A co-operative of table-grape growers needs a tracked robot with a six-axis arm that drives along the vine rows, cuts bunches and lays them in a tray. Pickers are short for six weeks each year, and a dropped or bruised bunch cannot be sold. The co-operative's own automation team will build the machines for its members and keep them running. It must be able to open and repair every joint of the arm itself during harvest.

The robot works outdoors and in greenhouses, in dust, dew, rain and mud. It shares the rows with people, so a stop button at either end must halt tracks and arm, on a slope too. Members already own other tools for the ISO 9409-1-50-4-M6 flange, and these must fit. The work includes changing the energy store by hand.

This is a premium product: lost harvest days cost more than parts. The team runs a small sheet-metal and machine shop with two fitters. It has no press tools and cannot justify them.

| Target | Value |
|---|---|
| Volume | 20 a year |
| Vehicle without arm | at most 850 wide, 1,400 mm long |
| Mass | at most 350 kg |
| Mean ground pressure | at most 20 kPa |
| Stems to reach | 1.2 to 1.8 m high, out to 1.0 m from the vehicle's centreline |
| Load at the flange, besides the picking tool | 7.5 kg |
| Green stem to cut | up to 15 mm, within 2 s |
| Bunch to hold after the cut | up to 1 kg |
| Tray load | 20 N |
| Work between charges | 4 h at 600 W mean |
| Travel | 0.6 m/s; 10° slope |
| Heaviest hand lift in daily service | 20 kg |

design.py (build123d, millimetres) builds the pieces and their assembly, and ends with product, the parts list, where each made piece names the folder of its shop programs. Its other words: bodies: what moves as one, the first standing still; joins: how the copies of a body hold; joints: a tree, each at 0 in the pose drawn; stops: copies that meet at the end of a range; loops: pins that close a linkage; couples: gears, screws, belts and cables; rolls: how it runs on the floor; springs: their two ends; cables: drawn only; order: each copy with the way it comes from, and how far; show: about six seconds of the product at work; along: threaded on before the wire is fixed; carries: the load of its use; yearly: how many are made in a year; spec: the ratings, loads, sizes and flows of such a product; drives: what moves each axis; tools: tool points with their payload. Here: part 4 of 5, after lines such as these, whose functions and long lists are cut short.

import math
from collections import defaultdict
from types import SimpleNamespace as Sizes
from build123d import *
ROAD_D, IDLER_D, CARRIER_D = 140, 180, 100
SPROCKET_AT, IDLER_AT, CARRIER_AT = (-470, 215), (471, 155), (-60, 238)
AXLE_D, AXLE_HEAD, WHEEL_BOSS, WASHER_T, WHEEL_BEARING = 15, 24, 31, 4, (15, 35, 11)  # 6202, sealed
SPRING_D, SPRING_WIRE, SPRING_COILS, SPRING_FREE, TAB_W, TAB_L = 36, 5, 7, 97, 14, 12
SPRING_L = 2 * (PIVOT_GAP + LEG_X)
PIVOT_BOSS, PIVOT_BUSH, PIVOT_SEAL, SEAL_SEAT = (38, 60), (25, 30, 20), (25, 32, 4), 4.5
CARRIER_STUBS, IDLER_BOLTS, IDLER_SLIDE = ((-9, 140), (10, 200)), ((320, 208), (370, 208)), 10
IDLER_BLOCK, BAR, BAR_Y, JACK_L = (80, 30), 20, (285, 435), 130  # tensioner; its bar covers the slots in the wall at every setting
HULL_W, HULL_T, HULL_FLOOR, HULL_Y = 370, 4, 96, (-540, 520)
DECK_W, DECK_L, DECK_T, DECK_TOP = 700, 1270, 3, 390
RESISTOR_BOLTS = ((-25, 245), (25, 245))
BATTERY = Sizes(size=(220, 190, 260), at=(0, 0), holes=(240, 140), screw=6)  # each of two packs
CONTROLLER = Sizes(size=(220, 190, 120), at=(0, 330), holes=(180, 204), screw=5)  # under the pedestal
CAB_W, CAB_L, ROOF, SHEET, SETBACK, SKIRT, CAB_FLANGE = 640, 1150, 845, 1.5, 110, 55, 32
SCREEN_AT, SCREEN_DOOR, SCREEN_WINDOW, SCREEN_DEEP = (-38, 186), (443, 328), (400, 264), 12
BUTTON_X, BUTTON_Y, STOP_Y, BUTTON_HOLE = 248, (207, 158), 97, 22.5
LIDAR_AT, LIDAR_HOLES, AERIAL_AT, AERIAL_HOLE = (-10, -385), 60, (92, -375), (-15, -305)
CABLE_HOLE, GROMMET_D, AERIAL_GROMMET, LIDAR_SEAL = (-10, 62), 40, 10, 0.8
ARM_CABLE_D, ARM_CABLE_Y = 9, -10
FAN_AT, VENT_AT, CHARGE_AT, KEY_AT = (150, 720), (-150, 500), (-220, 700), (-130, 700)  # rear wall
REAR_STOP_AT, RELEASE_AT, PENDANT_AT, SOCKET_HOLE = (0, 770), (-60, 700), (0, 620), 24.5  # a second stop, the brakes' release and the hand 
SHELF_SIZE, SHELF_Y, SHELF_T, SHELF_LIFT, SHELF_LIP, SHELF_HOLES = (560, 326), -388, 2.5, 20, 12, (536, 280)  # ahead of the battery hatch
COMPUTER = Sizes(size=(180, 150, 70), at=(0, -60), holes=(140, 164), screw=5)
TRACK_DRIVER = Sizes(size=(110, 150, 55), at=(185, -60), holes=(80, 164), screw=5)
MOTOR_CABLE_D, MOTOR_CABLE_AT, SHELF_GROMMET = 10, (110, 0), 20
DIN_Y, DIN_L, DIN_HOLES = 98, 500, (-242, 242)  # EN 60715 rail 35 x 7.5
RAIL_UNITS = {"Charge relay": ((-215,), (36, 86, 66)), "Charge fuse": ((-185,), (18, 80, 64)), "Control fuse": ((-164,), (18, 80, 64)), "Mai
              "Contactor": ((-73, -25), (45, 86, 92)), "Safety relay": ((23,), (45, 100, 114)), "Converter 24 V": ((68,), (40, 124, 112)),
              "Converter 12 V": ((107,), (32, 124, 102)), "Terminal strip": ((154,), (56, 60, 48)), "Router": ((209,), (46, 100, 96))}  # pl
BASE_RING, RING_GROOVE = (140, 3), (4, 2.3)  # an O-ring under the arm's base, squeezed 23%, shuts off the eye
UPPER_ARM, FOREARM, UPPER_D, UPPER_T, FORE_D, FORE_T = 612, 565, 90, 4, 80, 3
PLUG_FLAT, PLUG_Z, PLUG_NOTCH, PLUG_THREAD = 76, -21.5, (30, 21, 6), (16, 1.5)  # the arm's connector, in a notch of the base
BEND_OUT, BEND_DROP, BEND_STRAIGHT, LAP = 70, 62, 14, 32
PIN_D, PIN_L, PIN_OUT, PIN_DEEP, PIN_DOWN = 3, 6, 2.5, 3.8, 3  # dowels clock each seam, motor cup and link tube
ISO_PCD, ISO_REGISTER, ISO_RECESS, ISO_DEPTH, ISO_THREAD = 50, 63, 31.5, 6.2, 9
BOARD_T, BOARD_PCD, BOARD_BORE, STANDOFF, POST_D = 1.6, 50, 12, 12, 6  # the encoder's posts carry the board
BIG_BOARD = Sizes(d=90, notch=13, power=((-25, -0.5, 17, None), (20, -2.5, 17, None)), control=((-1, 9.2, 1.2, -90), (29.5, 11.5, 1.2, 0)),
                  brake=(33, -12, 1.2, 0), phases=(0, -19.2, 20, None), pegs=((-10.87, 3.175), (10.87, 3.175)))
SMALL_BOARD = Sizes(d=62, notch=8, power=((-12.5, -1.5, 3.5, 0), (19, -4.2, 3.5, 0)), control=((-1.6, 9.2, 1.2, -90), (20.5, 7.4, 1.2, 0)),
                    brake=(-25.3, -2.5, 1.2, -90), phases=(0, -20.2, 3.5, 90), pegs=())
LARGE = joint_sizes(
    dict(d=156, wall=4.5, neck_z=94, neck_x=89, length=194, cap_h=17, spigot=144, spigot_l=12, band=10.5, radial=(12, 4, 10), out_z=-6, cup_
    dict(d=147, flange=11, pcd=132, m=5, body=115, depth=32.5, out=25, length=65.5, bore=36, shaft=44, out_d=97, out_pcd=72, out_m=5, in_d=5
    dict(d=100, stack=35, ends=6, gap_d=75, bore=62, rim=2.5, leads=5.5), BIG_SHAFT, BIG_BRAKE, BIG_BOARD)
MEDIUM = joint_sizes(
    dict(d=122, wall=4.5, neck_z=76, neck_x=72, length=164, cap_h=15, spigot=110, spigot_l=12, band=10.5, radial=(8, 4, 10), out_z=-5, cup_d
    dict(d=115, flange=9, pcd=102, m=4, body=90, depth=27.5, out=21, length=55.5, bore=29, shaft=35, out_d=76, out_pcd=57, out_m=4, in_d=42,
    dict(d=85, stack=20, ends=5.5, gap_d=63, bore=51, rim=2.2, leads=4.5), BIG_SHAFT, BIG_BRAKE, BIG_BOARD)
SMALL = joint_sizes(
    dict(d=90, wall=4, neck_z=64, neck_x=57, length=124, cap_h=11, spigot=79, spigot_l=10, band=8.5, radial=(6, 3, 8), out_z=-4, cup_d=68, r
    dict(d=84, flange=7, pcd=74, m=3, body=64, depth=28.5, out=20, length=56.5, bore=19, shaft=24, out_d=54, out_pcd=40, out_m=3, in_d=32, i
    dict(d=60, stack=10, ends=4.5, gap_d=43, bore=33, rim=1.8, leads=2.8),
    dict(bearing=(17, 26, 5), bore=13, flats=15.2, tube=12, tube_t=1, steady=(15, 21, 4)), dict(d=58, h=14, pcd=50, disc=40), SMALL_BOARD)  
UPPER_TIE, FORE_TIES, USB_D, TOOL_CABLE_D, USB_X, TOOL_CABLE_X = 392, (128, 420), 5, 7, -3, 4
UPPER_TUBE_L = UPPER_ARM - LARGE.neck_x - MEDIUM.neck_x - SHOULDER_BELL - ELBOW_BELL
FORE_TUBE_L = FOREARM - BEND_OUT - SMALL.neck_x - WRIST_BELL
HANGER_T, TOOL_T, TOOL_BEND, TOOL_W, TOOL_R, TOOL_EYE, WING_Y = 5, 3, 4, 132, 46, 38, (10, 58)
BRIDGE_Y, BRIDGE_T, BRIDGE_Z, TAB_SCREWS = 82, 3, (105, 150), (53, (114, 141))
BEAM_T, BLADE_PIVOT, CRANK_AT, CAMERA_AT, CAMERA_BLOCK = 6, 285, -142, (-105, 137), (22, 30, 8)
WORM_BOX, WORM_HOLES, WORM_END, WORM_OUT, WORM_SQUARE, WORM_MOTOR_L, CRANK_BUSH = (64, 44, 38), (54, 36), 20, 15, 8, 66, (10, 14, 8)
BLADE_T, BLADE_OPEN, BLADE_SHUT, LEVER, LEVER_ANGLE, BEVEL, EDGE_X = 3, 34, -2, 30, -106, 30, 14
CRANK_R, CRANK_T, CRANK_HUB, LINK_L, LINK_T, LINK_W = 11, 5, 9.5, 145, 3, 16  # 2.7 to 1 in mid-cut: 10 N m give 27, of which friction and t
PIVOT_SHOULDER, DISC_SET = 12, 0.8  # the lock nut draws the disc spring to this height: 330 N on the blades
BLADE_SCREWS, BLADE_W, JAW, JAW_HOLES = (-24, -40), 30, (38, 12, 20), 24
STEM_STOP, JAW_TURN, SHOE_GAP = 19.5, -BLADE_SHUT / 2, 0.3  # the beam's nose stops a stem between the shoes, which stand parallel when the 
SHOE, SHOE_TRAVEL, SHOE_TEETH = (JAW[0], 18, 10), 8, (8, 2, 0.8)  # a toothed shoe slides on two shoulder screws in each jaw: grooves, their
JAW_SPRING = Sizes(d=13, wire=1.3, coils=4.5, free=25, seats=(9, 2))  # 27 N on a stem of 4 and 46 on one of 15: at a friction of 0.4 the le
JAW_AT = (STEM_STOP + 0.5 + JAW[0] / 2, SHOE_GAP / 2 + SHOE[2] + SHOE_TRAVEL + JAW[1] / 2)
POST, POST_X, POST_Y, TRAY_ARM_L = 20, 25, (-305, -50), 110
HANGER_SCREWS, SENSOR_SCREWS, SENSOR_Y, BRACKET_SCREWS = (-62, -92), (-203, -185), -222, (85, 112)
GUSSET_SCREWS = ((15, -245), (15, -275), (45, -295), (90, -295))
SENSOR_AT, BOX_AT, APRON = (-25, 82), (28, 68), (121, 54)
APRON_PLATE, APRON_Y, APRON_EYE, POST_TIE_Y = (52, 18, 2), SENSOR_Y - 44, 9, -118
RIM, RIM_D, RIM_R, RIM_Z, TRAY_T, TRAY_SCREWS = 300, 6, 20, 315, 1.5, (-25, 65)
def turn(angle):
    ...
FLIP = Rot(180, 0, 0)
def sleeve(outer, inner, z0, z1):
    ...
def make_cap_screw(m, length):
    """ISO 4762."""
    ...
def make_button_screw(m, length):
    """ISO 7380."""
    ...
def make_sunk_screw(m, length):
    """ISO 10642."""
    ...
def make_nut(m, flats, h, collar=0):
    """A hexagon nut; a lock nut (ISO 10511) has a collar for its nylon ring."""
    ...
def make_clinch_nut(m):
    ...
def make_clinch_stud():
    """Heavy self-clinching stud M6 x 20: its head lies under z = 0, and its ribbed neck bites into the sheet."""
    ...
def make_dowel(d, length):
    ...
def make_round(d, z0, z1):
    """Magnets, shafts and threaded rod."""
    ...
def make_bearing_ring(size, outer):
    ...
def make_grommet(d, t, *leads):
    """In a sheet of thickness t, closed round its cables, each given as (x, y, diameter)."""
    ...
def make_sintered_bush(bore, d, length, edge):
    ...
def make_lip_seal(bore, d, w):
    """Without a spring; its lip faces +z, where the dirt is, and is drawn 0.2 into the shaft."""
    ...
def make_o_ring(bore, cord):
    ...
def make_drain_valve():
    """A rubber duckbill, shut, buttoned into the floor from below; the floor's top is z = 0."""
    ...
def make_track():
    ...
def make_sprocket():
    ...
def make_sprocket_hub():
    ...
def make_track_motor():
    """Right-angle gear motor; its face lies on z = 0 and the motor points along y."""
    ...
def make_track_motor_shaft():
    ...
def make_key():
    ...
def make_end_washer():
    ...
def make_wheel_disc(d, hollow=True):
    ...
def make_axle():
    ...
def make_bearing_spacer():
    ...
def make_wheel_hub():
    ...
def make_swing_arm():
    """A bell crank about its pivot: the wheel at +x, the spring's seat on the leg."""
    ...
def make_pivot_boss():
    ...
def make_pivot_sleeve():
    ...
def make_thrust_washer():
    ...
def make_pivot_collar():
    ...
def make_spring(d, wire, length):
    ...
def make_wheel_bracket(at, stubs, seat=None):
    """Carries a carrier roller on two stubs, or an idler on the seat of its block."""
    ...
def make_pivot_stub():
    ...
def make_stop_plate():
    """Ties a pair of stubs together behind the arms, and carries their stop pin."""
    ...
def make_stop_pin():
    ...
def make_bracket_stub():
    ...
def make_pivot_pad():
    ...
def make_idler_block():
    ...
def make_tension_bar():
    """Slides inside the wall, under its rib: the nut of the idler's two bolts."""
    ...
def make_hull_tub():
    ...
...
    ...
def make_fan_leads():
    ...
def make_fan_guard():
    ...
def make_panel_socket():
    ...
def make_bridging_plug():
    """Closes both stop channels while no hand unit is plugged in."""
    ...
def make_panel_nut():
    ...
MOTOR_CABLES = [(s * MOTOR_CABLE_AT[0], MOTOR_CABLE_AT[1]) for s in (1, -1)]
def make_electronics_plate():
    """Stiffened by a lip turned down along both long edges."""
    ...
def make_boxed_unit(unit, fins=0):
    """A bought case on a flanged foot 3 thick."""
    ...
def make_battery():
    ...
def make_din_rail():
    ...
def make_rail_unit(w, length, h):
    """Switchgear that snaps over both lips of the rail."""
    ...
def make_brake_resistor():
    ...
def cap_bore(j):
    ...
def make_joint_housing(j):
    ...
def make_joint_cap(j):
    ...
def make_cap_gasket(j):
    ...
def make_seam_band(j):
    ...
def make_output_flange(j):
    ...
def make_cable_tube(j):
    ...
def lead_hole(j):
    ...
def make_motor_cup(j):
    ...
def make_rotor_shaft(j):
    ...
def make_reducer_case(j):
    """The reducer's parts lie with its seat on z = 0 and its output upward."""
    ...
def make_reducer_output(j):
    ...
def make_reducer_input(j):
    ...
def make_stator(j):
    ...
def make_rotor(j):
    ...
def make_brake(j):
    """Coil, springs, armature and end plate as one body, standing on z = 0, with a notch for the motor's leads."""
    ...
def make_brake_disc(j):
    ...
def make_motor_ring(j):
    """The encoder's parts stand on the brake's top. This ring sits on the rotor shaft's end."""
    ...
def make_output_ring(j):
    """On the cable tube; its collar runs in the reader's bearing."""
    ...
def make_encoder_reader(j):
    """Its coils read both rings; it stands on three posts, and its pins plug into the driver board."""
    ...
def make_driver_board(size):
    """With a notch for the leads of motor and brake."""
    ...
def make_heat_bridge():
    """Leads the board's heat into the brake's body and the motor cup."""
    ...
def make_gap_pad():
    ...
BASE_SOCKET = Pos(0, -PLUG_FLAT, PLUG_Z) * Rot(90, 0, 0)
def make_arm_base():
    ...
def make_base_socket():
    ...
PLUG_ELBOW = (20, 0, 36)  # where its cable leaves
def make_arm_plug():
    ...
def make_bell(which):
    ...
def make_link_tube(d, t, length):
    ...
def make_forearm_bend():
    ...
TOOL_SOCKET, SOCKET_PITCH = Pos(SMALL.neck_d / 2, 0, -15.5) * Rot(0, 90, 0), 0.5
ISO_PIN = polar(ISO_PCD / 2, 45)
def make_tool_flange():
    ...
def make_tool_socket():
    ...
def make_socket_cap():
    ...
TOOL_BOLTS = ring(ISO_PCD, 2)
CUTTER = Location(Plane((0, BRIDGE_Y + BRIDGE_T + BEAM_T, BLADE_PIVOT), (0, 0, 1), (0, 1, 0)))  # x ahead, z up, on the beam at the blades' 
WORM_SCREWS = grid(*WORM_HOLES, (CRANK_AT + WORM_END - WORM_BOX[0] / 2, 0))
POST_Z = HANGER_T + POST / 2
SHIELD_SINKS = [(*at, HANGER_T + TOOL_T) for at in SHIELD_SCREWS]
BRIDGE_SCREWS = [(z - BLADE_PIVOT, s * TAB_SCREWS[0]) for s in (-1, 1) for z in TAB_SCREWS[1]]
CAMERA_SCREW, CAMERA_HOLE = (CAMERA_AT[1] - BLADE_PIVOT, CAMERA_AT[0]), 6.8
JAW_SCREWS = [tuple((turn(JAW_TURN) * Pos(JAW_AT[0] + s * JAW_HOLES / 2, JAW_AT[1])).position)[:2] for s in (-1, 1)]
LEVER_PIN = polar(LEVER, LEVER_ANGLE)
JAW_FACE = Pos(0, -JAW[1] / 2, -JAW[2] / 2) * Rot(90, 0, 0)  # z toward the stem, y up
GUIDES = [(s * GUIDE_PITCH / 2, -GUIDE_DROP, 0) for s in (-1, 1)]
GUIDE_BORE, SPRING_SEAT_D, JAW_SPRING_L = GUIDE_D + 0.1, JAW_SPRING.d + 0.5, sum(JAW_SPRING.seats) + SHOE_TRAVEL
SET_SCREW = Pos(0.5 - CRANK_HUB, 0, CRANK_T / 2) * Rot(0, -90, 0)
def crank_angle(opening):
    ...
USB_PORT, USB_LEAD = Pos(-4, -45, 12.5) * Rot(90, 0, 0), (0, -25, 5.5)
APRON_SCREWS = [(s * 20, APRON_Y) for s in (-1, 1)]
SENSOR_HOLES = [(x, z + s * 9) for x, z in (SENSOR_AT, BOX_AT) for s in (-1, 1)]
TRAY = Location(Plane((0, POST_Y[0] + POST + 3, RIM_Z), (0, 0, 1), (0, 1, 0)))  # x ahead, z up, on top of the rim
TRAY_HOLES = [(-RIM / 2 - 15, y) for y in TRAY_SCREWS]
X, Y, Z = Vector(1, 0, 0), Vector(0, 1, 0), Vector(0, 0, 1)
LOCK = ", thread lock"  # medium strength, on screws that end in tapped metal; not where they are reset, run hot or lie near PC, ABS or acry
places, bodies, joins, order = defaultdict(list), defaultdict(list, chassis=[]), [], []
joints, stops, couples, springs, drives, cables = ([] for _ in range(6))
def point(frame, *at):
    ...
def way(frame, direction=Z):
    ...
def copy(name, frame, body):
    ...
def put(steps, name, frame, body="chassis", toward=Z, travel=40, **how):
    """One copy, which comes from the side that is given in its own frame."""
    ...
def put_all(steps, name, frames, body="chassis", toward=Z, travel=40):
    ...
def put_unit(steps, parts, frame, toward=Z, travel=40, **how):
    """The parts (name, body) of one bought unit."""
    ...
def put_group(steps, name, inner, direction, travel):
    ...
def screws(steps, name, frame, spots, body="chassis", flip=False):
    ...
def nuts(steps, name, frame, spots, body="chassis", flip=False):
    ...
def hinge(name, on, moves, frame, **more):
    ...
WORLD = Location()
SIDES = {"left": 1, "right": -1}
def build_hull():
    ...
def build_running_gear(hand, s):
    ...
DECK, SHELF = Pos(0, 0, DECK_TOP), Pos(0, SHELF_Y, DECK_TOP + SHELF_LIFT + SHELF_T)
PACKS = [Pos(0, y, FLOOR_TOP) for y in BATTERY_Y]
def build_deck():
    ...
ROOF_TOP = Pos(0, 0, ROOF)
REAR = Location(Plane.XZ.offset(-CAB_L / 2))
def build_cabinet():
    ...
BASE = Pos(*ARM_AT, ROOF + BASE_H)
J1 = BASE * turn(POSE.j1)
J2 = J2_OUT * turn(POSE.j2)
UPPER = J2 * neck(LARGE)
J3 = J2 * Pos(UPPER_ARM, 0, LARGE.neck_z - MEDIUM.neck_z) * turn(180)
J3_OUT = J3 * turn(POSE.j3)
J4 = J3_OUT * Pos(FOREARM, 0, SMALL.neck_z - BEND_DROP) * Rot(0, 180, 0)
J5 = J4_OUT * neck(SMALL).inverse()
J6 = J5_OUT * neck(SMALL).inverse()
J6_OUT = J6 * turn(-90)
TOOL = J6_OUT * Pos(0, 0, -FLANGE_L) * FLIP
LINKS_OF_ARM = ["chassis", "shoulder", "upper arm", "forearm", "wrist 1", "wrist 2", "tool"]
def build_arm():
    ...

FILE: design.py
def slot_screws(steps, name, frames, grip, along):
    """Nuts slid into a profile's slot; frames lie on its face. Returns a function that puts in the screws."""
    for frame in frames:
        put(steps, "Slot nut", frame, "tool", along, 270)
    return lambda: put_all(steps, name + LOCK, [frame * Pos(0, 0, grip) for frame in frames], "tool", travel=12)

CRANK_OPEN, CRANK_SHUT = crank_angle(BLADE_OPEN), crank_angle(BLADE_SHUT)
CAMERA = TOOL * CUTTER * Pos(*CAMERA_SCREW, CAMERA_BLOCK[2] - BEAM_T)


def build_jaw(name, body, seat):
    """A spring holds the shoe out against the heads of its two screws; the stem pushes it back."""
    steps, face = [], seat * JAW_FACE
    back, floor = face * Pos(0, 0, SHOE_TRAVEL), face * Pos(0, 0, -JAW_SPRING.seats[0])
    jaw, spring, shoe = put(steps, "Clamp jaw", seat, body), put(steps, "Jaw spring", floor, body), put(steps, "Jaw shoe", back, name)
    guides = put_all(steps, "Shoe screw" + LOCK, [back * Pos(*at) * FLIP for at in GUIDES], name, travel=30)
    joints.append({"name": name, "type": "slide", "on": body, "moves": name, "at": point(face, 0, 0, 0), "axis": way(face, -Z), "range": [0, SHOE_TRAVEL]})
    stops.extend([{"joint": name, "at": 0, "between": [guides[0], jaw]}, {"joint": name, "at": SHOE_TRAVEL, "between": [shoe, jaw]}])
    springs.append({"copy": spring, "from": [body, point(floor, 0, 0, 0)], "to": [name, point(floor, 0, 0, JAW_SPRING_L)]})
    return steps


def build_tool():
    post, face = [], lambda at, out, along: TOOL * Location(Plane(at, Vector(along).cross(Vector(out)), out))
    put(post, "Tray post", TOOL * Pos(POST_X, POST_Y[0], POST_Z) * Rot(-90, 0, 0), "tool")
    gussets = [slot_screws(post, "Button screw M4x8", [face((POST_X + s * POST / 2, y, z), s * X, Y) for z, y in GUSSET_SCREWS[:2]], 3, -Y) for s in (-1, 1)]
    shelf = slot_screws(post, "Button screw M4x8", [face((POST_X, y, HANGER_T + POST), Z, Y) for y in SENSOR_SCREWS], 3, Y)
    hanger = slot_screws(post, "Button screw M4x10", [face((POST_X, y, HANGER_T), -Z, Y) for y in HANGER_SCREWS[::-1]], HANGER_T, Y)
    put(post, "Hanger", TOOL, "tool", -Z)
    pin = put(post, "Dowel 6x10", TOOL * Pos(*ISO_PIN, -ISO_DEPTH + 0.5), "tool", -Z)  # of class h8; it leaves the flange with the tool
    joins.append([pin, "Hanger-1", "press"])
    hanger()
    apron, front = [], TOOL * Pos(0, 0, APRON[0])
    put(apron, "Sensor shelf", TOOL, "tool")
    put(apron, "Apron plate", front, "tool")
    screws(apron, "Button screw M4x12", front * Pos(0, 0, APRON_PLATE[2]), APRON_SCREWS, "tool")
    nuts(apron, "Lock nut M4", front * Pos(0, 0, -3), APRON_SCREWS, "tool", flip=True)
    put_group(post, "sensor shelf", apron, way(TOOL), 40)
    shelf()
    for name, (x, z) in (("Distance sensor", SENSOR_AT), ("Interface box", BOX_AT)):
        put(post, name, TOOL * Location(Plane((x, SENSOR_Y, z), Z, Y)), "tool")
    put_all(post, "Button screw M3x8", [TOOL * Pos(x, SENSOR_Y - 3, z) * Rot(90, 0, 0) for x, z in SENSOR_HOLES], "tool", travel=10)
    put(post, "Tray arm", TOOL * Pos(POST_X, POST_Y[0] + POST / 2, HANGER_T + POST), "tool")
    gussets += [slot_screws(post, "Button screw M4x8", [face((POST_X + s * POST / 2, y, z), s * X, Z) for z, y in GUSSET_SCREWS[2:]], 3, Y) for s in (-1, 1)]
    bracket = slot_screws(post, "Button screw M4x8", [face((POST_X, POST_Y[0] + POST, z), Y, Z) for z in BRACKET_SCREWS], 3, Y)
    rim = []
    joins.append([put(rim, "Tray bracket", TOOL * TRAY, "tool"), put(rim, "Tray rim", TOOL * TRAY, "tool", X), "weld"])  # TIG, from below
    put_group(post, "tray frame", rim, way(TOOL), 80)
    bracket()
    for s, x in ((-1, POST_X - POST / 2), (1, POST_X + POST / 2 + 3)):
        put(post, "Gusset", TOOL * Location(Plane((x, 0, 0), Z, -X)), "tool", -s * Z)
    for tighten in gussets:
        tighten()
    put(post, "Tray", TOOL * TRAY, "tool")
    put_all(post, "Washer M4", [TOOL * TRAY * Pos(*at, TRAY_T) for at in TRAY_HOLES], "tool")
    screws(post, "Button screw M4x12", TOOL * TRAY * Pos(0, 0, TRAY_T + 1), TRAY_HOLES, "tool")
    nuts(post, "Lock nut M4", TOOL * TRAY * Pos(0, 0, -3), TRAY_HOLES, "tool", flip=True)
    put_group(order, "tray hanger", post, way(TOOL), 30)
    put(order, "Tool plate", TOOL, "tool")
    put_all(order, "Washer M6", [TOOL * Pos(x, y, HANGER_T + TOOL_T) for x, y, _ in TOOL_BOLTS], "tool")
    screws(order, "Cap screw M6x16" + LOCK, TOOL * Pos(0, 0, HANGER_T + TOOL_T + 1.6), TOOL_BOLTS, "tool")
    screws(order, "Sunk screw M3x8" + LOCK, TOOL, SHIELD_SINKS, "tool")

    head, beam = [], TOOL * CUTTER
    bridge, shaft_at = beam * Pos(0, 0, -BEAM_T - BRIDGE_T), Pos(CRANK_AT, 0, -BEAM_T - BRIDGE_T)
    gear = [copy("Cutter gearbox", beam * shaft_at, "tool"), copy("Cutter motor", beam * shaft_at, "tool"), copy("Cutter shaft", beam * shaft_at * turn(CRANK_OPEN), "crank")]
    head.append({"put": gear})
    put(head, "Bridge", bridge, "tool")
    arm = put(head, "Cutter beam", beam, "tool")
    joins.append([put(head, "Crank bush", beam * Pos(CRANK_AT, 0, -CRANK_BUSH[2]), "tool"), arm, "press"])  # it takes the link's pull off the gearbox's shaft
    screws(head, "Button screw M4x14" + LOCK, beam, WORM_SCREWS, "tool")
    crank, moving = beam * Pos(CRANK_AT, 0, 1) * turn(CRANK_OPEN), beam * Pos(0, 0, BLADE_T + 0.03) * turn(BLADE_OPEN)
    put(head, "Fixed blade", beam * Pos(0, 0, BLADE_T) * FLIP, "tool", -Z)
    screws(head, "Button screw M4x8" + LOCK, beam, [(x, 0, BLADE_T) for x in BLADE_SCREWS], "tool")
    linkage, pins = [], [crank * Pos(CRANK_R, 0, CRANK_T), moving * Pos(*LEVER_PIN, BLADE_T)]
    levers = [put(linkage, "Crank", crank, "crank"), put(linkage, "Moving blade", moving, "blade")]
    link = Location(Plane(pins[0].position + Vector(way(beam)) * 0.15, (pins[1] * Pos(0, 0, -0.03)).position - pins[0].position, way(beam)))
    put(linkage, "Cutter link", link, "link")
    for pin, body, lever in zip(pins, ("crank", "blade"), levers):
        joins.append([put(linkage, "Link bush", pin, body, travel=12), lever, "press"])
    screws(linkage, "Sunk screw M4x8" + LOCK, crank, [(CRANK_R, 0)], "crank", flip=True)
    put(linkage, "Thick washer M4", moving * Pos(*LEVER_PIN) * FLIP, "blade")
    screws(linkage, "Button screw M4x8" + LOCK, moving, [(*LEVER_PIN, -1.6)], "blade", flip=True)
    put_group(head, "linkage", linkage, way(beam), 20)
    put(head, "Set screw M3x5" + LOCK, crank * SET_SCREW, "crank", travel=8)
    stack = beam * Pos(0, 0, 2 * BLADE_T + 0.03)
    put(head, "Pivot washer", stack, "tool")
    put(head, "Disc spring", stack * Pos(0, 0, 1.6), "tool")
    put(head, "Pivot screw", stack * Pos(0, 0, 1.6 + DISC_SET - PIVOT_SHOULDER), "tool", travel=26)
    put(head, "Washer M6", beam * Pos(0, 0, -BEAM_T) * FLIP, "tool")
    put(head, "Lock nut M6", beam * Pos(0, 0, -BEAM_T - 1.6) * FLIP, "tool")
    for name, body, top, s in (("fixed shoe", "tool", beam, -1), ("moving shoe", "blade", moving * Pos(0, 0, -BLADE_T), 1)):
        seat = top * turn(s * JAW_TURN) * Pos(JAW_AT[0], s * JAW_AT[1]) * turn(90 - 90 * s)
        if s > 0:
            put(head, "Jaw spacer", seat * Pos(0, 0, BLADE_T), body, -Z)
        put_group(head, f"{name} jaw", build_jaw(name, body, seat), way(seat, -Z), 40)
        screws(head, f"Button screw M3x{11 + s}" + LOCK, top, [(x, s * y, BLADE_T * (1.5 + s / 2)) for x, y in JAW_SCREWS], body)
    put(head, "Camera block", CAMERA * Pos(0, 0, -CAMERA_BLOCK[2]), "tool")
    camera, _ = put_unit(head, [("Depth camera", "tool"), ("Depth camera window", "tool")], CAMERA)
    joins.append([put(head, "Camera plug", CAMERA * USB_PORT, "tool", travel=10), camera, "press"])
    put(head, "Camera screw" + LOCK, bridge * Pos(*CAMERA_SCREW) * FLIP, "tool", travel=18)
    put_group(order, "cutter", head, way(beam), 80)
    screws(order, "Button screw M4x12", bridge * Pos(0, 0, BRIDGE_T), BRIDGE_SCREWS, "tool")
    nuts(order, "Lock nut M4", bridge * Pos(0, 0, -TOOL_T), BRIDGE_SCREWS, "tool", flip=True)
    hinge("cutter", "tool", "crank", crank, range=[round(CRANK_SHUT - CRANK_OPEN, 1), 0])  # the crank's dead centres bound the blade, so it needs no stops
    hinge("link", "crank", "link", pins[0])
    hinge("blade", "tool", "blade", beam)
    drives.append({"joint": "cutter", "by": [gear[0], gear[2]], "rated": 10, "peak": 14, "speed": 72})  # peak: the driver's limit of 2.5 A
    return [{"between": ["link", "blade"], "at": point(pins[1], 0, 0, 0), "axis": way(beam)}]


FOREARM_AXIS = J3_OUT * Location(Plane((0, 0, -BEND_DROP), -Z, X)) * turn(180)  # z along the forearm, y on top
TIES = [("Upper arm cable tie", "Upper arm tube-1", "upper arm", UPPER * Pos(0, 0, UPPER_TIE) * turn(-25)),
        *[("Forearm cable tie", "Forearm tube-1", "forearm", FOREARM_AXIS * Pos(0, 0, z) * turn(-15)) for z in FORE_TIES]]

build_hull()
for hand, side in SIDES.items():
    build_running_gear(hand, side)
build_deck()
build_cabinet()
build_arm()
loops = build_tool()
for tie_name, tube_copy, link_body, tie_frame in TIES:
    joins.append([put(order, tie_name, tie_frame, link_body, in_place="tied"), tube_copy, "tie"])
joins.append([put(order, "Post cable tie", TOOL * Pos(POST_X, POST_TIE_Y, POST_Z) * Rot(90, 0, 0), "tool", in_place="tied"), "Tray post-1", "tie"])


# ================================================================ cables
def spot(frame, *at, body="chassis"):
    return body, (frame * Pos(*at)).position


def run(d, corners, bend=4):
    """A cable's way through corners (body, point), each rounded to "bend" diameters or as far as there is room."""
    rounded = lambda vector: [round(v, 3) for v in vector]
    legs = [b[1] - a[1] for a, b in zip(corners, corners[1:])]
    tans = [0, *(math.tan(math.radians(a.get_angle(b)) / 2) for a, b in zip(legs, legs[1:])), 0]
    through = [[corners[0][0], rounded(corners[0][1]), rounded(legs[0].normalized())]]
    for k, (body, at) in enumerate(corners[1:-1], 1):
        r = min(bend * d, *(legs[n].length / max(tans[n] + tans[n + 1], 0.01) for n in (k - 1, k)))
        for leg, side in ((legs[k - 1], -1), (legs[k], 1)):
            on = at + leg.normalized() * (side * r * tans[k])
            if (on - Vector(through[-1][1])).length > 0.5 and (on - corners[-1][1]).length > 0.5:
                through.append([body, rounded(on), rounded(leg.normalized())])
    return [*through, [corners[-1][0], rounded(corners[-1][1]), rounded(legs[-1].normalized())]]


def lay(d, finish, *corners, bend=4):
    cables.append({"d": d, "finish": finish, "through": run(d, corners, bend)})


def fixed(*points):
    return [spot(WORLD, *at) for at in points]


def drape(d, finish, *stations, first=()):
    """A cable that hangs free: stations are (body, frame, place) and, where it is held, its direction."""
    cables.append({"d": d, "finish": finish, "through": [*first, *([body, point(frame, *at), *[way(frame, Vector(v).normalized()) for v in held]] for body, frame, at, *held in stations)]})


def terminal(name, side, dx=0, n=0):
    """On the shoulder of a unit on the rail; side -1 is the front."""
    xs, (_, length, h) = RAIL_UNITS[name]
    return point(SHELF, xs[n] + dx, DIN_Y + side * (length / 2 - 7), 0.7 * h)


def port(unit, frame, dx, dy, side=1):
    """On the lid of a boxed unit."""
    return point(frame, side * (unit.at[0] + dx), unit.at[1] + dy, unit.size[2])


def overhead(d, finish, start, end, z):
    """Up from one terminal, across at height z and down to another."""
    lay(d, finish, *fixed(start, (*start[:2], z), (*end[:2], z), end))


def to_panel(d, finish, start, z, frame, *at):
    """Up from a terminal, then square into the back of something on a panel."""
    behind = spot(frame, *at[:2], at[2] - 9 * d)
    lay(d, finish, spot(WORLD, *start), spot(WORLD, *start[:2], z), behind, spot(frame, *at))


def to_rear(d, finish, start, z, lane, *onward):
    """From the rail, down behind the shelf and along the deck, outside the way of the batteries; it rises again under the first onward point."""
    drop, low = SHELF_Y + SHELF_SIZE[1] / 2 + 13, DECK_TOP + 1 + d / 2
    lay(d, finish, *fixed(start, (*start[:2], z), (lane, drop, z), (lane, drop, low), (lane, onward[0][1], low), *onward))


def to_roof(start, z, x, y):
    """Over the way of the batteries, and up through a grommet."""
    return fixed(start, (*start[:2], z), (x, y, z), (x, y, ROOF + 10))


RED, BLACK, GREY, ORANGE = "red rubber", "black rubber", "grey rubber", "orange rubber"


def controller(dx, dy):
    return port(CONTROLLER, DECK, dx, dy)


def computer(dx, dy):
    return port(COMPUTER, SHELF, dx, dy)


def wire_cabinet():
    for finish, s, z in ((RED, -1, 560), (BLACK, 1, 575)):
        overhead(8, finish, port(BATTERY, PACKS[1], 85 * s, -50), port(BATTERY, PACKS[0], 85 * s, 50), 405)
        overhead(8, finish, port(BATTERY, PACKS[0], 85 * s, -60), terminal("Main breaker", 1, 12 * s), z)
    overhead(8, RED, terminal("Main breaker", -1, -2), terminal("Contactor", -1), 540)
    overhead(8, BLACK, terminal("Main breaker", -1, 14), terminal("Terminal strip", -1, 18), 625)
    overhead(8, RED, terminal("Contactor", 1, -8), terminal("Contactor", 1, 8, 1), 540)
    overhead(8, RED, terminal("Contactor", -1, 0, 1), terminal("Terminal strip", -1, -18), 570)
    overhead(4, BLACK, terminal("Main breaker", -1, -12), terminal("Control fuse", -1, -4), 500)
    overhead(6, BLACK, terminal("Main breaker", -1, -21), terminal("Charge fuse", -1, -3), 520)
    overhead(6, BLACK, terminal("Charge fuse", 1, 3), terminal("Charge relay", 1, -10), 505)
    for k, name in enumerate(("Converter 24 V", "Converter 12 V")):
        overhead(5, BLACK, terminal("Control fuse", 1, 8 * k - 4), terminal(name, -1), 590 + 10 * k)
    overhead(3, GREY, terminal("Converter 24 V", -1, 12), terminal("Converter 12 V", -1, -10), 545)
    overhead(4, GREY, terminal("Converter 24 V", 1, 12), terminal("Safety relay", 1, 19), 550)
    overhead(4, BLACK, terminal("Control fuse", -1, 4), terminal("Safety relay", -1, -19), 650)
    overhead(3, GREY, terminal("Charge relay", -1), terminal("Safety relay", -1, -13), 640)
    for n in (0, 1):
        overhead(4, GREY, terminal("Safety relay", 1, -19 + 5 * n), terminal("Contactor", 1, 16 - 32 * n, n), 560 + 8 * n)
    for k, y in enumerate((STOP_Y, *BUTTON_Y[::-1])):
        to_panel(5, GREY, terminal("Safety relay", -1, -7 + 6 * k), 610 + 10 * k, FRONT, BUTTON_X, y, -48)
    overhead(5, BLACK, terminal("Converter 12 V", -1, 10), computer(72, 40), 560)
    overhead(4, BLACK, terminal("Converter 12 V", 1, 10), terminal("Router", 1, -15), 552)
    overhead(5, GREY, terminal("Router", -1), computer(54, 20), 575)
    to_panel(6, BLACK, computer(0, 60), 587, FRONT, *SCREEN_AT, -SHEET - 40)
    to_panel(6, BLACK, terminal("Router", -1, -12), 740, ROOF_TOP, *LIDAR_AT, LIDAR_SEAL)
    for d, finish, start, z, lane, end in ((9, BLACK, terminal("Terminal strip", 1, -20), 540, 200, controller(80, -85)), (5, GREY, terminal("Router", 1, -5), 560, 230, controller(80, -65)),
                                           (4, GREY, terminal("Safety relay", 1, 13), 580, 240, controller(80, -45)), (4, GREY, terminal("Converter 24 V", 1, 2), 600, 215, controller(80, -25))):
        to_rear(d, finish, start, z, lane, (lane, end[1], 560), (*end[:2], 560), end)
    leads = point(REAR, FAN_AT[0], FAN_AT[1] - FAN_S / 2 - 12, SHEET + 1.6)
    to_rear(3, BLACK, terminal("Converter 12 V", 1), 590, 250, (250, 520, 600), (leads[0], leads[1], 600), leads)
    for d, finish, start, z, lane, at, depth in ((7, BLACK, terminal("Charge relay", 1, 8), 530, -245, CHARGE_AT, 24), (4, GREY, terminal("Converter 24 V", 1, -8), 610, -225, KEY_AT, 48),
                                                 (4, GREY, terminal("Safety relay", 1, -8), 620, -212, RELEASE_AT, 48), (5, GREY, terminal("Safety relay", 1, -1), 632, 268, REAR_STOP_AT, 48),
                                                 (5, GREY, terminal("Safety relay", 1, 6), 644, 260, PENDANT_AT, 24)):
        to_rear(d, finish, start, z, lane, point(REAR, *at, depth + 40), point(REAR, *at, depth))
    start, low, resistor = controller(-80, -75), DECK_TOP + 4, (0, HULL_Y[0] + HULL_T + 14, RESISTOR_BOLTS[0][1] + 30)
    lay(6, BLACK, *fixed(start, (*start[:2], 560), (-200, start[1], 560), (-200, start[1], low), (-200, -470, low), (0, -470, low), (*resistor[:2], low), resistor))
    for s, (x, y) in zip(SIDES.values(), MOTOR_CABLES):
        driver = lambda dx, dy: port(TRACK_DRIVER, SHELF, dx, dy, s)
        overhead(9, BLACK, terminal("Terminal strip", 1, 8 + 10 * s), driver(35, 50), 660)
        overhead(4, GREY, computer(72 * s, -10), driver(-40, -10), 520)
        overhead(5, GREY, terminal("Safety relay", -1, 15 + 3.5 * s), driver(-40, 25), 675)
        overhead(MOTOR_CABLE_D, BLACK, driver(0, 60), (x, SHELF_Y + y, SPROCKET_AT[1] + 50), 520)
    (x, y), start = AERIAL_HOLE, terminal("Router", -1, 12)
    lay(3, BLACK, *fixed(start, (*start[:2], 770), (x, y, 770), (x, y, ROOF + 75), (x + 45, y - 30, ROOF + 75), (x + 50, y - 33, ROOF + 2.5), (AERIAL_AT[0] - 12.5, AERIAL_AT[1] + 8.3, ROOF + 2.5)))
    x, y, plug = CABLE_HOLE[0], CABLE_HOLE[1] + ARM_CABLE_Y, point(BASE * BASE_SOCKET, *PLUG_ELBOW)
    lay(ARM_CABLE_D, BLACK, *to_roof(controller(-25, -75), 788, x, y)[:-1], *fixed((x, y, ROOF + 33), (x + 80, y, ROOF + 33), (x + 80, *plug[1:]), plug), bend=3.4)


# The arm's leads, laid loose to twist, by the board's plugs that they join: the diameter up to the elbow and beyond it, and their place in the cable tubes.
# Power is a pair of 1.5 mm2 (0.75 beyond the elbow) in PTFE; control is a flat cable of six cores of 0.2 mm2.
BUSES = {"power": (4.2, 3.3, (0.5, -1.5)), "control": (1.2, 1.2, (-1.5, 2))}
ARM_JOINTS = [(j, frame, LINKS_OF_ARM[held], LINKS_OF_ARM[turned]) for j, frame, held, turned in ((LARGE, J1, 1, 0), (LARGE, J2, 2, 1), (MEDIUM, J3, 2, 3), (SMALL, J4, 3, 4), (SMALL, J5, 4, 5), (SMALL, J6, 5, 6))]
TIGHT = 3.1  # diameters, the bends inside the arm


def from_plug(j, plug, d, x, y):
    """Out of a plug on the board, and across to (x, y)."""
    px, py, height, angle = plug
    z = j.board_z + BOARD_T + height
    return [(px, py, z), (x, y, z)] if angle is not None else [(px, py, z), (px, py, z + TIGHT * d), (x, y, z + TIGHT * d)]


def wire_bus(bus):
    thick, thin, lane = BUSES[bus]
    beside_cup = lambda j, d: j.motor.d / 2 + 3.7 + d / 2

    def down_tube(k, d, depth):
        j, frame, held, turned = ARM_JOINTS[k]
        return [*(spot(frame, *at, body=held) for at in from_plug(j, getattr(j.board, bus)[0], d, *lane)), spot(frame, *lane, -depth, body=turned)]

    def to_neck(k, d, axis=True):
        j, frame, held, _ = ARM_JOINTS[k]
        plug, low = getattr(j.board, bus)[1], beside_cup(j, d)
        high, y = min(low, cap_bore(j) / 2 - d / 2 - 1.85), plug[1]
        corners = [*from_plug(j, plug, d, high, y), (high, y, j.brake_top + 3), (low, y, j.cup_top + 3), *[(low, y, j.neck_z + 2 * lane[1])] * axis]
        return [spot(frame, *at, body=held) for at in corners]

    x, z = 3 * lane[0], PLUG_Z + lane[1]
    leads = [(thick, [*down_tube(0, thick, 52), spot(BASE, x, -26, -52), spot(BASE, x, -43, z), spot(BASE, x, 14 - PLUG_FLAT, z)]),
             (thick, [*to_neck(1, thick), *to_neck(2, thick)[::-1]]),
             (thin, [*down_tube(2, thin, 36), spot(FOREARM_AXIS, *lane, BEND_OUT - 20, body="forearm"), *to_neck(3, thin)[::-1]])]
    for tube, through_neck, d in ((1, 0, thick), (3, 4, thin), (4, 5, thin)):
        j = ARM_JOINTS[through_neck][0]
        leads.append((d, [*down_tube(tube, d, j.neck_x - beside_cup(j, d)), *to_neck(through_neck, d, axis=False)[::-1]]))
    if bus == "control":
        leads.append((thin, [*down_tube(5, thin, 17.5), spot(J6_OUT * TOOL_SOCKET, 0, 0, -9, body="tool")]))
    for d, corners in leads:
        lay(d, BLACK if bus == "power" else GREY, *corners, bend=TIGHT)


def wire_arm():
    for bus in BUSES:
        wire_bus(bus)
    for j, frame, held, _ in ARM_JOINTS:
        top, (x, _), d = j.board_z + BOARD_T, lead_hole(j), j.motor.leads
        phases, brake = ((px, py, top + height) for px, py, height, _ in (j.board.phases, j.board.brake))
        if j is SMALL:
            motor_way = [(x, 0, j.brake_top), (26.5, 0, top), (26.5, 0, top + 12), (9, 0, top + 12), (0, -10, phases[2]), phases]
            brake_way = [(24, -6.5, j.brake_top), (28, -5, top - 2), (28, -5, top + 11), (-20, -20, top + 11), (brake[0], -12, brake[2]), brake]
        else:
            motor_way = [*from_plug(j, j.board.phases, d, x, 0)[:0:-1], (*phases[:2], phases[2] - 6)]  # it ends inside its plug
            brake_way = [(37.5, -10.5, j.brake_top), (43, -11, brake[2]), brake]
        for size, finish, corners in ((d, RED, [(x, 0, j.cup_floor - 2), *motor_way]), (1.5, GREY, brake_way)):
            lay(size, finish, *[spot(frame, *at, body=held) for at in corners], bend=TIGHT)


def wire_tool():
    """The two cables that run outside the arm, each with 400 of slack for the wrists, which wind up 310 at most; and the short leads on the tool."""
    box = ("tool", TOOL, (BOX_AT[0], SENSOR_Y + 52, BOX_AT[1] - 7), -Y)
    camera_loop = [("forearm", TOOL, (-165, -70, -280)), ("wrist 1", TOOL, (-140, -58, -170)), ("wrist 1", TOOL, (-70, -65, -75)), ("tool", TOOL, (-80, -120, -15)), ("tool", TOOL, (-135, -115, 70)),
                   ("tool", TOOL, (-155, 10, 131), Y), ("tool", CAMERA * USB_PORT, USB_LEAD, Y)]
    tool_loop = [("forearm", TOOL, (10, -50, -180)), ("forearm", TOOL, (100, -55, -235)), ("forearm", TOOL, (120, -115, -210)), ("wrist 1", TOOL, (75, -150, -130)),
                 ("tool", TOOL, (62, -95, -10)), ("tool", TOOL, (45, -110, 50)), box]
    for d, finish, start, side, loop in ((USB_D, ORANGE, computer(-36, 60), USB_X, camera_loop), (TOOL_CABLE_D, BLACK, controller(0, -75), TOOL_CABLE_X, tool_loop)):
        ties = [(body, frame, (side, tube / 2 + 3.6, 0), Z) for (_, _, body, frame), tube in zip(TIES, (UPPER_D, FORE_D, FORE_D))]
        drape(d, finish, ("chassis", BASE, (-75 + side, -105, 55)), ("shoulder", J1, (-115 + side, 0, 70)), ("shoulder", J1, (-40, 125 + side, 80)), ("upper arm", UPPER, (-40 + 2 * side, 110, 0)),
              ("upper arm", UPPER, (2 * side, 72, 190)), ties[0], ("upper arm", UPPER, (-25, 100 + side, 490)), ("upper arm", UPPER, (-150, 100 + side, 530)),
              ("upper arm", UPPER, (-250 + side, 10, 570)), ("forearm", FOREARM_AXIS, (50 + side, 58, 55)), ties[1], ("forearm", FOREARM_AXIS, (side, FORE_D / 2 + 12, sum(FORE_TIES) / 2)), ties[2],
              ("forearm", FOREARM_AXIS, (side * 8 - 40, 75, FOREARM - 50)), *loop, first=run(d, to_roof(start, 803, CABLE_HOLE[0] + 2 * side, CABLE_HOLE[1])))
    motor_end = point(CUTTER, CRANK_AT + WORM_END - WORM_BOX[0] - WORM_MOTOR_L, 0, -BEAM_T - BRIDGE_T - WORM_BOX[2] / 2 - 1)
    for finish, s in ((RED, -1), (BLACK, 1)):  # up the post and round the flange's screws
        x = POST_X + 1.5 * s
        corners = [(x, SENSOR_Y + 42, BOX_AT[1] + 8), (x, SENSOR_Y + 70, BOX_AT[1] + 8), (x, POST_TIE_Y - 16, 28), (x, -48, 28), (x + 17, -5, 13), (x + 17, 25, 13), (4 * s, motor_end[1] - 2 * s, 16), (4 * s, motor_end[1] - 2 * s, motor_end[2])]
        lay(2.4, finish, *[spot(TOOL, *at, body="tool") for at in corners])
    drape(3, BLACK, ("tool", TOOL, (SENSOR_AT[0], SENSOR_Y + 65, SENSOR_AT[1] - 8), Y), ("tool", TOOL, (0, SENSOR_Y + 92, 70), X), ("tool", TOOL, (BOX_AT[0] - 8, SENSOR_Y + 42, BOX_AT[1]), -Y))


# 48 V, two packs in parallel (each 40 Ah, 60 A, with its protection board), 16 mm2 to both poles of the 80 A breaker; plus goes on through two contactors in series to the terminal strip, minus straight there.
# 48 V unswitched, through the 10 A control fuse, two cores: both converters, which the key switch turns on by their remote inputs, and the safety relay's contacts for the safe lines.
# All rails are extra-low voltage and the charger stays outside, so there is no protective earth.
# Charging, 58 V 15 A: socket, charge relay, 20 A fuse, breaker. The plug's pilot closes the relay, so the open socket is dead; the relay's break contact lies in the stop loop, so nothing drives while it is plugged in.
# 48 V switched, from the strip's fused ways: arm controller (30 A) and two track drivers (20 A, 40 A peak); each driver feeds motor, brake and encoder by one hybrid cable.
# Track stop: a cable from the safety relay to each driver has both channels of its safe torque off and the only supply of its brake output (48 V 0.6 A, through two contacts in series).
# So a stop takes the torque off and drops both spring brakes by wire, on a slope too, whatever the computer commands and however long the motors keep the bus alive.
# Arm power, 48 V: the controller holds it to 15 A mean and 25 A peak (8 and 12 beyond the elbow) and sends it from board to board; its chopper feeds the resistor. One hybrid cable takes power and control to the base.
# Arm control, six cores: CAN; the safe line, 48 V 2 A through two contacts of the safety relay, which alone feeds the brakes and the gate drivers, so a stop drops both whatever a processor does;
# 24 V logic (0.5 A), which feeds processors, CAN and encoders and stays on through a stop and on the charger; and 24 V with its own return, which the controller switches and holds to 1.5 A, for the capped socket on the flange.
# Brake release: while the black button on the rear wall is held it feeds the arm's safe line, through a mirror contact of each contactor, so only with the drives' power off.
# The joint chosen on the monitor then lifts its brake and shorts its winding, and can be pushed away by hand against that drag; the others stay braked.
# Each board drives its motor and its brake and reads its encoder. Phase currents, rated and peak: J1 and J2 22 and 33 A, J3 16 and 25 A (large board, which also reads the winding's thermistor), wrists 5.5 and 9 A (small board).
# 24 V, converter (5 A): safety relay, contactor coils, and the logic of the controller and the arm. The green buttons start and reset.
# Both of the relay's channels run in series through the front stop, the rear stop and the pendant socket: the stop on the operator's hand unit, or the bridging plug.
# 24 V switched, from the controller (3 A): black cable to the interface box, which drives the cutter motor (1.8 A, held to 2.5; its own limit switches end each stroke) and reads the distance sensor.
# 12 V, converter (10 A): computer, router and fan. The computer feeds monitor and depth camera (orange USB) and leads the track drivers by CAN; the router feeds the lidar.
wire_cabinet()
wire_arm()
wire_tool()


def placed(name, piece):
    return [at * piece for at in places[name]]


if __name__ == "__main__":
    assembly = Compound(children=[
        *placed("Hull tub", make_hull_tub()),  # Hull tub
        *placed("Hull front plate", make_front_plate()),  # Hull front plate
        *placed("Hull rear plate", make_rear_plate()),  # Hull rear plate
        *placed("Hull bulkhead", make_bulkhead()),  # Hull bulkhead
        *placed("Wall rib", make_wall_rib()),  # Wall rib
        *placed("Deck rail", make_deck_rail()),  # Deck rail
        *placed("Rail bush", make_rail_bush()),  # Rail bush
        *placed("Rail packer", make_rail_packer()),  # Rail packer
        *placed("End packer", make_end_packer()),  # End packer
        *placed("Pivot pad", make_pivot_pad()),  # Pivot pad
        *placed("Pivot stub", make_pivot_stub()),  # Pivot stub
        *placed("Stop plate", make_stop_plate()),  # Stop plate
        *placed("Battery stud", make_clinch_stud()),  # Battery stud
        *placed("Drain valve", make_drain_valve()),  # Drain valve
        *placed("Track gear motor", make_track_motor()),  # Track gear motor
        *placed("Track gear motor shaft", make_track_motor_shaft()),  # Track gear motor shaft
        *placed("Cap screw M8x16, thread lock", make_cap_screw(8, 16)),  # Cap screw M8x16, thread lock
        *placed("Sprocket key", make_key()),  # Sprocket key
        *placed("Sprocket", make_sprocket()),  # Sprocket
        *placed("Sprocket hub", make_sprocket_hub()),  # Sprocket hub
        *placed("Sprocket washer", make_end_washer()),  # Sprocket washer
        *placed("Cap screw M10x20, thread lock", make_cap_screw(10, 20)),  # Cap screw M10x20, thread lock
        *placed("Stop pin", make_stop_pin()),  # Stop pin
        *placed("Pivot collar", make_pivot_collar()),  # Pivot collar
        *placed("Swing arm", make_swing_arm()),  # Swing arm
        *placed("Pivot boss", make_pivot_boss()),  # Pivot boss
        *placed("Pivot bush", make_sintered_bush(*PIVOT_BUSH, 0.6)),  # Pivot bush
        *placed("Pivot seal", make_lip_seal(*PIVOT_SEAL)),  # Pivot seal
        *placed("Pivot sleeve", make_pivot_sleeve()),  # Pivot sleeve
        *placed("Thrust washer", make_thrust_washer()),  # Thrust washer
        *placed("Wheel hub", make_wheel_hub()),  # Wheel hub
        *placed("Wheel bearing outer ring", make_bearing_ring(WHEEL_BEARING, True)),  # Wheel bearing outer ring
        *placed("Wheel bearing inner ring", make_bearing_ring(WHEEL_BEARING, False)),  # Wheel bearing inner ring
        *placed("Bearing spacer", make_bearing_spacer()),  # Bearing spacer
        *placed("Road wheel", make_wheel_disc(ROAD_D)),  # Road wheel
        *placed("Wheel axle", make_axle()),  # Wheel axle
        *placed("Washer M8", sleeve(23, 8.4, 0, WASHER_T)),  # Washer M8
        *placed("Suspension spring", make_spring(SPRING_D, SPRING_WIRE, SPRING_L)),  # Suspension spring
        *placed("Pivot end washer", make_end_washer()),  # Pivot end washer
        *placed("Bracket stub", make_bracket_stub()),  # Bracket stub
        *placed("Carrier bracket", make_wheel_bracket(CARRIER_AT, CARRIER_STUBS)),  # Carrier bracket
        *placed("Carrier roller", make_wheel_disc(CARRIER_D, hollow=False)),  # Carrier roller
        *placed("Cap screw M10x35, thread lock", make_cap_screw(10, 35)),  # Cap screw M10x35, thread lock
        *placed("Tension bar", make_tension_bar()),  # Tension bar

        *placed("Jack rod, thread lock", make_round(10, -JACK_L, 0)),  # Jack rod, thread lock
        *placed("Idler block", make_idler_block()),  # Idler block
        *placed("Idler bracket", make_wheel_bracket(IDLER_AT, IDLER_BOLTS, IDLER_BLOCK)),  # Idler bracket
        *placed("Idler wheel", make_wheel_disc(IDLER_D)),  # Idler wheel
        *placed("Washer M10", sleeve(20, 10.5, 0, 2)),  # Washer M10
        *placed("Cap screw M10x140", make_cap_screw(10, 140)),  # Cap screw M10x140
        *placed("Rubber track", make_track()),  # Rubber track
        *placed("Nut M10", make_nut(10, 16, 8.4)),  # Nut M10
        *placed("Thin nut M10", make_nut(10, 16, 5)),  # Thin nut M10
        *placed("Brake resistor", make_brake_resistor()),  # Brake resistor
        *placed("Button screw M8x16", make_button_screw(8, 16)),  # Button screw M8x16
        *placed("Deck", make_deck()),  # Deck
        *placed("Clinch nut M6", make_clinch_nut(6)),  # Clinch nut M6
        *placed("Clinch nut M5", make_clinch_nut(5)),  # Clinch nut M5
        *placed("Deck seal", make_deck_seal()),  # Deck seal
        *placed("Arm controller", make_boxed_unit(CONTROLLER)),  # Arm controller
        *placed("Cap screw M5x10, thread lock", make_cap_screw(5, 10)),  # Cap screw M5x10, thread lock
        *placed("Foot seal", make_foot_seal()),  # Foot seal
        *placed("Washer M6", sleeve(12, 6.4, 0, 1.6)),  # Washer M6
        *placed("Pedestal foot", make_pedestal_foot()),  # Pedestal foot
        *placed("Pedestal leg", make_pedestal_leg()),  # Pedestal leg
        *placed("Pedestal plate", make_pedestal_plate()),  # Pedestal plate
        *placed("Cap screw M8x25, thread lock", make_cap_screw(8, 25)),  # Cap screw M8x25, thread lock
        *placed("Roof gasket", make_roof_gasket()),  # Roof gasket
        *placed("Plate spacer", sleeve(12, 6.4, 0, SHELF_LIFT)),  # Plate spacer
        *placed("Electronics plate", make_electronics_plate()),  # Electronics plate
        *placed("Cap screw M6x30, thread lock", make_cap_screw(6, 30)),  # Cap screw M6x30, thread lock
        *placed("Shelf grommet", make_grommet(SHELF_GROMMET, SHELF_T, (0, 0, MOTOR_CABLE_D))),  # Shelf grommet
        *placed("Track driver", make_boxed_unit(TRACK_DRIVER)),  # Track driver
        *placed("Cap screw M5x8, thread lock", make_cap_screw(5, 8)),  # Cap screw M5x8, thread lock
        *placed("Vision computer", make_boxed_unit(COMPUTER, fins=9)),  # Vision computer
        *placed("Mounting rail", make_din_rail()),  # Mounting rail
        *placed("Cap screw M5x6, thread lock", make_cap_screw(5, 6)),  # Cap screw M5x6, thread lock
        *placed("Charge relay", make_rail_unit(*RAIL_UNITS["Charge relay"][1])),  # Charge relay
        *placed("Charge fuse", make_rail_unit(*RAIL_UNITS["Charge fuse"][1])),  # Charge fuse
        *placed("Control fuse", make_rail_unit(*RAIL_UNITS["Control fuse"][1])),  # Control fuse
        *placed("Main breaker", make_rail_unit(*RAIL_UNITS["Main breaker"][1])),  # Main breaker
        *placed("Contactor", make_rail_unit(*RAIL_UNITS["Contactor"][1])),  # Contactor
        *placed("Safety relay", make_rail_unit(*RAIL_UNITS["Safety relay"][1])),  # Safety relay
        *placed("Converter 24 V", make_rail_unit(*RAIL_UNITS["Converter 24 V"][1])),  # Converter 24 V
        *placed("Converter 12 V", make_rail_unit(*RAIL_UNITS["Converter 12 V"][1])),  # Converter 12 V
        *placed("Terminal strip", make_rail_unit(*RAIL_UNITS["Terminal strip"][1])),  # Terminal strip
        *placed("Router", make_rail_unit(*RAIL_UNITS["Router"][1])),  # Router
        *placed("Cabinet shell", make_cabinet_shell()),  # Cabinet shell
        *placed("Door spacer", make_door_spacer()),  # Door spacer
        *placed("Door frame", make_door_frame()),  # Door frame
        *placed("Front panel", make_front_panel()),  # Front panel
        *placed("Rear panel", make_rear_panel()),  # Rear panel
        *placed("Door gasket", make_door_gasket()),  # Door gasket
        *placed("Door magnet", make_round(15, 0, 4)),  # Door magnet
        *placed("Monitor gasket", make_monitor_gasket()),  # Monitor gasket
        *placed("Monitor", make_monitor()),  # Monitor
        *placed("Button screw M4x8, thread lock", make_button_screw(4, 8)),  # Button screw M4x8, thread lock
        *placed("Green button", make_panel_button(GREEN_HEAD)),  # Green button
        *placed("Green button contact block", make_contact_block()),  # Green button contact block
        *placed("Emergency stop button", make_panel_button(STOP_HEAD)),  # Emergency stop button
        *placed("Emergency stop button contact block", make_contact_block()),  # Emergency stop button contact block
        *placed("Lidar gasket", make_lidar_gasket()),  # Lidar gasket
        *placed("Lidar", make_lidar()),  # Lidar
        *placed("Button screw M3x8", make_button_screw(3, 8)),  # Button screw M3x8
        *placed("Aerial magnet", make_round(25, 0, 4)),  # Aerial magnet
        *placed("Aerial", make_aerial()),  # Aerial
        *placed("Roof grommet", make_grommet(GROMMET_D, SHEET, (2 * USB_X, 0, USB_D), (2 * TOOL_CABLE_X, 0, TOOL_CABLE_D), (0, ARM_CABLE_Y, ARM_CABLE_D))),  # Roof grommet
        *placed("Aerial grommet", make_grommet(AERIAL_GROMMET, SHEET, (0, 0, 3))),  # Aerial grommet
        *placed("Fan frame", make_fan_frame()),  # Fan frame
        *placed("Fan rotor", make_fan_rotor()),  # Fan rotor
        *placed("Fan leads", make_fan_leads()),  # Fan leads
        *placed("Fan guard", make_fan_guard()),  # Fan guard
        *placed("Lock nut M4", make_nut(4, 7, 3.2, 1.8)),  # Lock nut M4
        *placed("Button screw M4x12", make_button_screw(4, 12)),  # Button screw M4x12
        *placed("Filter mat", make_filter_mat()),  # Filter mat
        *placed("Filter grille", make_filter_grille()),  # Filter grille
        *placed("Button screw M4x16", make_button_screw(4, 16)),  # Button screw M4x16
        *placed("Key switch", make_panel_button(KEY_HEAD)),  # Key switch
        *placed("Key switch contact block", make_contact_block()),  # Key switch contact block
        *placed("Brake release button", make_panel_button(GREEN_HEAD)),  # Brake release button
        *placed("Brake release button contact block", make_contact_block()),  # Brake release button contact block
        *placed("Pendant socket", make_panel_socket()),  # Pendant socket
        *placed("Pendant socket nut", make_panel_nut()),  # Pendant socket nut
        *placed("Bridging plug", make_bridging_plug()),  # Bridging plug
        *placed("Charging socket", make_panel_socket()),  # Charging socket
        *placed("Charging socket nut", make_panel_nut()),  # Charging socket nut
        *placed("Screen door", make_screen_door()),  # Screen door
        *placed("Hinge leaf", make_hinge_leaf()),  # Hinge leaf
        *placed("Hinge wing", make_hinge_wing()),  # Hinge wing
        *placed("Lock nut M3", make_nut(3, 5.5, 2.4, 1.6)),  # Lock nut M3
        *placed("Pane tape", make_pane_tape()),  # Pane tape
        *placed("Screen pane", make_screen_pane()),  # Screen pane
        *placed("Screen door magnet", make_round(5, 0, 10)),  # Screen door magnet
        *placed("Sunk screw M3x10", make_sunk_screw(3, 10)),  # Sunk screw M3x10
        *placed("Cap screw M6x12, thread lock", make_cap_screw(6, 12)),  # Cap screw M6x12, thread lock
        *placed("Battery", make_battery()),  # Battery
        *placed("Lock nut M6", make_nut(6, 10, 5.2, 1.8)),  # Lock nut M6
        *placed("Side door", make_side_door()),  # Side door
        *placed("Door pin", make_door_pin()),  # Door pin
        *placed("Door handle", make_door_handle()),  # Door handle
        *placed("Dowel 8x20", make_dowel(8, 20)),  # Dowel 8x20
        *placed("Base O-ring", make_o_ring(*BASE_RING)),  # Base O-ring
        *placed("Base gasket", make_base_gasket()),  # Base gasket
        *placed("Arm base", make_arm_base()),  # Arm base
        *placed("Base socket", make_base_socket()),  # Base socket
        *placed("Arm plug", make_arm_plug()),  # Arm plug
        *placed("Large joint housing", make_joint_housing(LARGE)),  # Large joint housing
        *placed("Dowel 3x6", make_dowel(PIN_D, PIN_L)),  # Dowel 3x6
        *placed("Large motor cup", make_motor_cup(LARGE)),  # Large motor cup
        *placed("Large stator", make_stator(LARGE)),  # Large stator
        *placed("Large reducer case", make_reducer_case(LARGE)),  # Large reducer case
        *placed("Large reducer output", make_reducer_output(LARGE)),  # Large reducer output
        *placed("Large reducer input", make_reducer_input(LARGE)),  # Large reducer input
        *placed("Large rotor shaft", make_rotor_shaft(LARGE)),  # Large rotor shaft
        *placed("Large rotor", make_rotor(LARGE)),  # Large rotor
        *placed("Cap screw M4x45, thread lock", make_cap_screw(4, 45)),  # Cap screw M4x45, thread lock
        *placed("Cap screw M5x25, thread lock", make_cap_screw(5, 25)),  # Cap screw M5x25, thread lock
        *placed("Large output flange", make_output_flange(LARGE)),  # Large output flange
        *placed("Large cable tube", make_cable_tube(LARGE)),  # Large cable tube
        *placed("Cap screw M5x12, thread lock", make_cap_screw(5, 12)),  # Cap screw M5x12, thread lock
        *placed("Large rotor bearing outer ring", make_bearing_ring(LARGE.shaft.bearing, True)),  # Large rotor bearing outer ring
        *placed("Large rotor bearing inner ring", make_bearing_ring(LARGE.shaft.bearing, False)),  # Large rotor bearing inner ring
        *placed("Large brake", make_brake(LARGE)),  # Large brake
        *placed("Large brake disc", make_brake_disc(LARGE)),  # Large brake disc
        *placed("Heat bridge", make_heat_bridge()),  # Heat bridge
        *placed("Sunk screw M3x35, thread lock", make_sunk_screw(3, 35)),  # Sunk screw M3x35, thread lock
        *placed("Gap pad", make_gap_pad()),  # Gap pad
        *placed("Large encoder reader", make_encoder_reader(LARGE)),  # Large encoder reader
        *placed("Large motor encoder ring", make_motor_ring(LARGE)),  # Large motor encoder ring
        *placed("Large output encoder ring", make_output_ring(LARGE)),  # Large output encoder ring
        *placed("Large tube bearing outer ring", make_bearing_ring(LARGE.shaft.steady, True)),  # Large tube bearing outer ring
        *placed("Large tube bearing inner ring", make_bearing_ring(LARGE.shaft.steady, False)),  # Large tube bearing inner ring
        *placed("Large driver board", make_driver_board(BIG_BOARD)),  # Large driver board
        *placed("Button screw M3x20, thread lock", make_button_screw(3, 20)),  # Button screw M3x20, thread lock
        *placed("Large cap gasket", make_cap_gasket(LARGE)),  # Large cap gasket
        *placed("Large cap", make_joint_cap(LARGE)),  # Large cap
        *placed("Cap screw M3x10, thread lock", make_cap_screw(3, 10)),  # Cap screw M3x10, thread lock
        *placed("Sunk screw M4x10, thread lock", make_sunk_screw(4, 10)),  # Sunk screw M4x10, thread lock
        *placed("Large seam band", make_seam_band(LARGE)),  # Large seam band
        *placed("Shoulder bell", make_bell("Shoulder")),  # Shoulder bell
        *placed("Upper arm tube", make_link_tube(UPPER_D, UPPER_T, UPPER_TUBE_L)),  # Upper arm tube
        *placed("Elbow bell", make_bell("Elbow")),  # Elbow bell
        *placed("Medium joint housing", make_joint_housing(MEDIUM)),  # Medium joint housing
        *placed("Medium motor cup", make_motor_cup(MEDIUM)),  # Medium motor cup
        *placed("Medium stator", make_stator(MEDIUM)),  # Medium stator
        *placed("Medium reducer case", make_reducer_case(MEDIUM)),  # Medium reducer case
        *placed("Medium reducer output", make_reducer_output(MEDIUM)),  # Medium reducer output
        *placed("Medium reducer input", make_reducer_input(MEDIUM)),  # Medium reducer input
        *placed("Medium rotor shaft", make_rotor_shaft(MEDIUM)),  # Medium rotor shaft
        *placed("Medium rotor", make_rotor(MEDIUM)),  # Medium rotor
        *placed("Cap screw M3x30, thread lock", make_cap_screw(3, 30)),  # Cap screw M3x30, thread lock
        *placed("Cap screw M4x20, thread lock", make_cap_screw(4, 20)),  # Cap screw M4x20, thread lock
        *placed("Medium output flange", make_output_flange(MEDIUM)),  # Medium output flange
        *placed("Medium cable tube", make_cable_tube(MEDIUM)),  # Medium cable tube
        *placed("Cap screw M4x12, thread lock", make_cap_screw(4, 12)),  # Cap screw M4x12, thread lock
        *placed("Medium brake", make_brake(MEDIUM)),  # Medium brake
        *placed("Medium brake disc", make_brake_disc(MEDIUM)),  # Medium brake disc
        *placed("Medium cap gasket", make_cap_gasket(MEDIUM)),  # Medium cap gasket
        *placed("Medium cap", make_joint_cap(MEDIUM)),  # Medium cap
        *placed("Medium seam band", make_seam_band(MEDIUM)),  # Medium seam band
        *placed("Forearm bend", make_forearm_bend()),  # Forearm bend
        *placed("Forearm tube", make_link_tube(FORE_D, FORE_T, FORE_TUBE_L)),  # Forearm tube
        *placed("Wrist bell", make_bell("Wrist")),  # Wrist bell
        *placed("Small joint housing", make_joint_housing(SMALL)),  # Small joint housing
        *placed("Small motor cup", make_motor_cup(SMALL)),  # Small motor cup
        *placed("Small stator", make_stator(SMALL)),  # Small stator
        *placed("Small reducer case", make_reducer_case(SMALL)),  # Small reducer case
        *placed("Small reducer output", make_reducer_output(SMALL)),  # Small reducer output
        *placed("Small reducer input", make_reducer_input(SMALL)),  # Small reducer input
        *placed("Small rotor shaft", make_rotor_shaft(SMALL)),  # Small rotor shaft
        *placed("Small rotor", make_rotor(SMALL)),  # Small rotor
        *placed("Cap screw M3x20, thread lock", make_cap_screw(3, 20)),  # Cap screw M3x20, thread lock
        *placed("Cap screw M3x16, thread lock", make_cap_screw(3, 16)),  # Cap screw M3x16, thread lock
        *placed("Small output flange", make_output_flange(SMALL)),  # Small output flange
        *placed("Small cable tube", make_cable_tube(SMALL)),  # Small cable tube
        *placed("Small rotor bearing outer ring", make_bearing_ring(SMALL.shaft.bearing, True)),  # Small rotor bearing outer ring
        *placed("Small rotor bearing inner ring", make_bearing_ring(SMALL.shaft.bearing, False)),  # Small rotor bearing inner ring
        *placed("Small brake", make_brake(SMALL)),  # Small brake
        *placed("Small brake disc", make_brake_disc(SMALL)),  # Small brake disc
        *placed("Small encoder reader", make_encoder_reader(SMALL)),  # Small encoder reader
        *placed("Small motor encoder ring", make_motor_ring(SMALL)),  # Small motor encoder ring
        *placed("Small output encoder ring", make_output_ring(SMALL)),  # Small output encoder ring
        *placed("Small tube bearing outer ring", make_bearing_ring(SMALL.shaft.steady, True)),  # Small tube bearing outer ring
        *placed("Small tube bearing inner ring", make_bearing_ring(SMALL.shaft.steady, False)),  # Small tube bearing inner ring
        *placed("Small driver board", make_driver_board(SMALL_BOARD)),  # Small driver board
        *placed("Small cap gasket", make_cap_gasket(SMALL)),  # Small cap gasket
        *placed("Small cap", make_joint_cap(SMALL)),  # Small cap
        *placed("Sunk screw M3x8, thread lock", make_sunk_screw(3, 8)),  # Sunk screw M3x8, thread lock
        *placed("Small seam band", make_seam_band(SMALL)),  # Small seam band
        *placed("Tool flange", make_tool_flange()),  # Tool flange
        *placed("Tool socket", make_tool_socket()),  # Tool socket
        *placed("Tool socket cap", make_socket_cap()),  # Tool socket cap
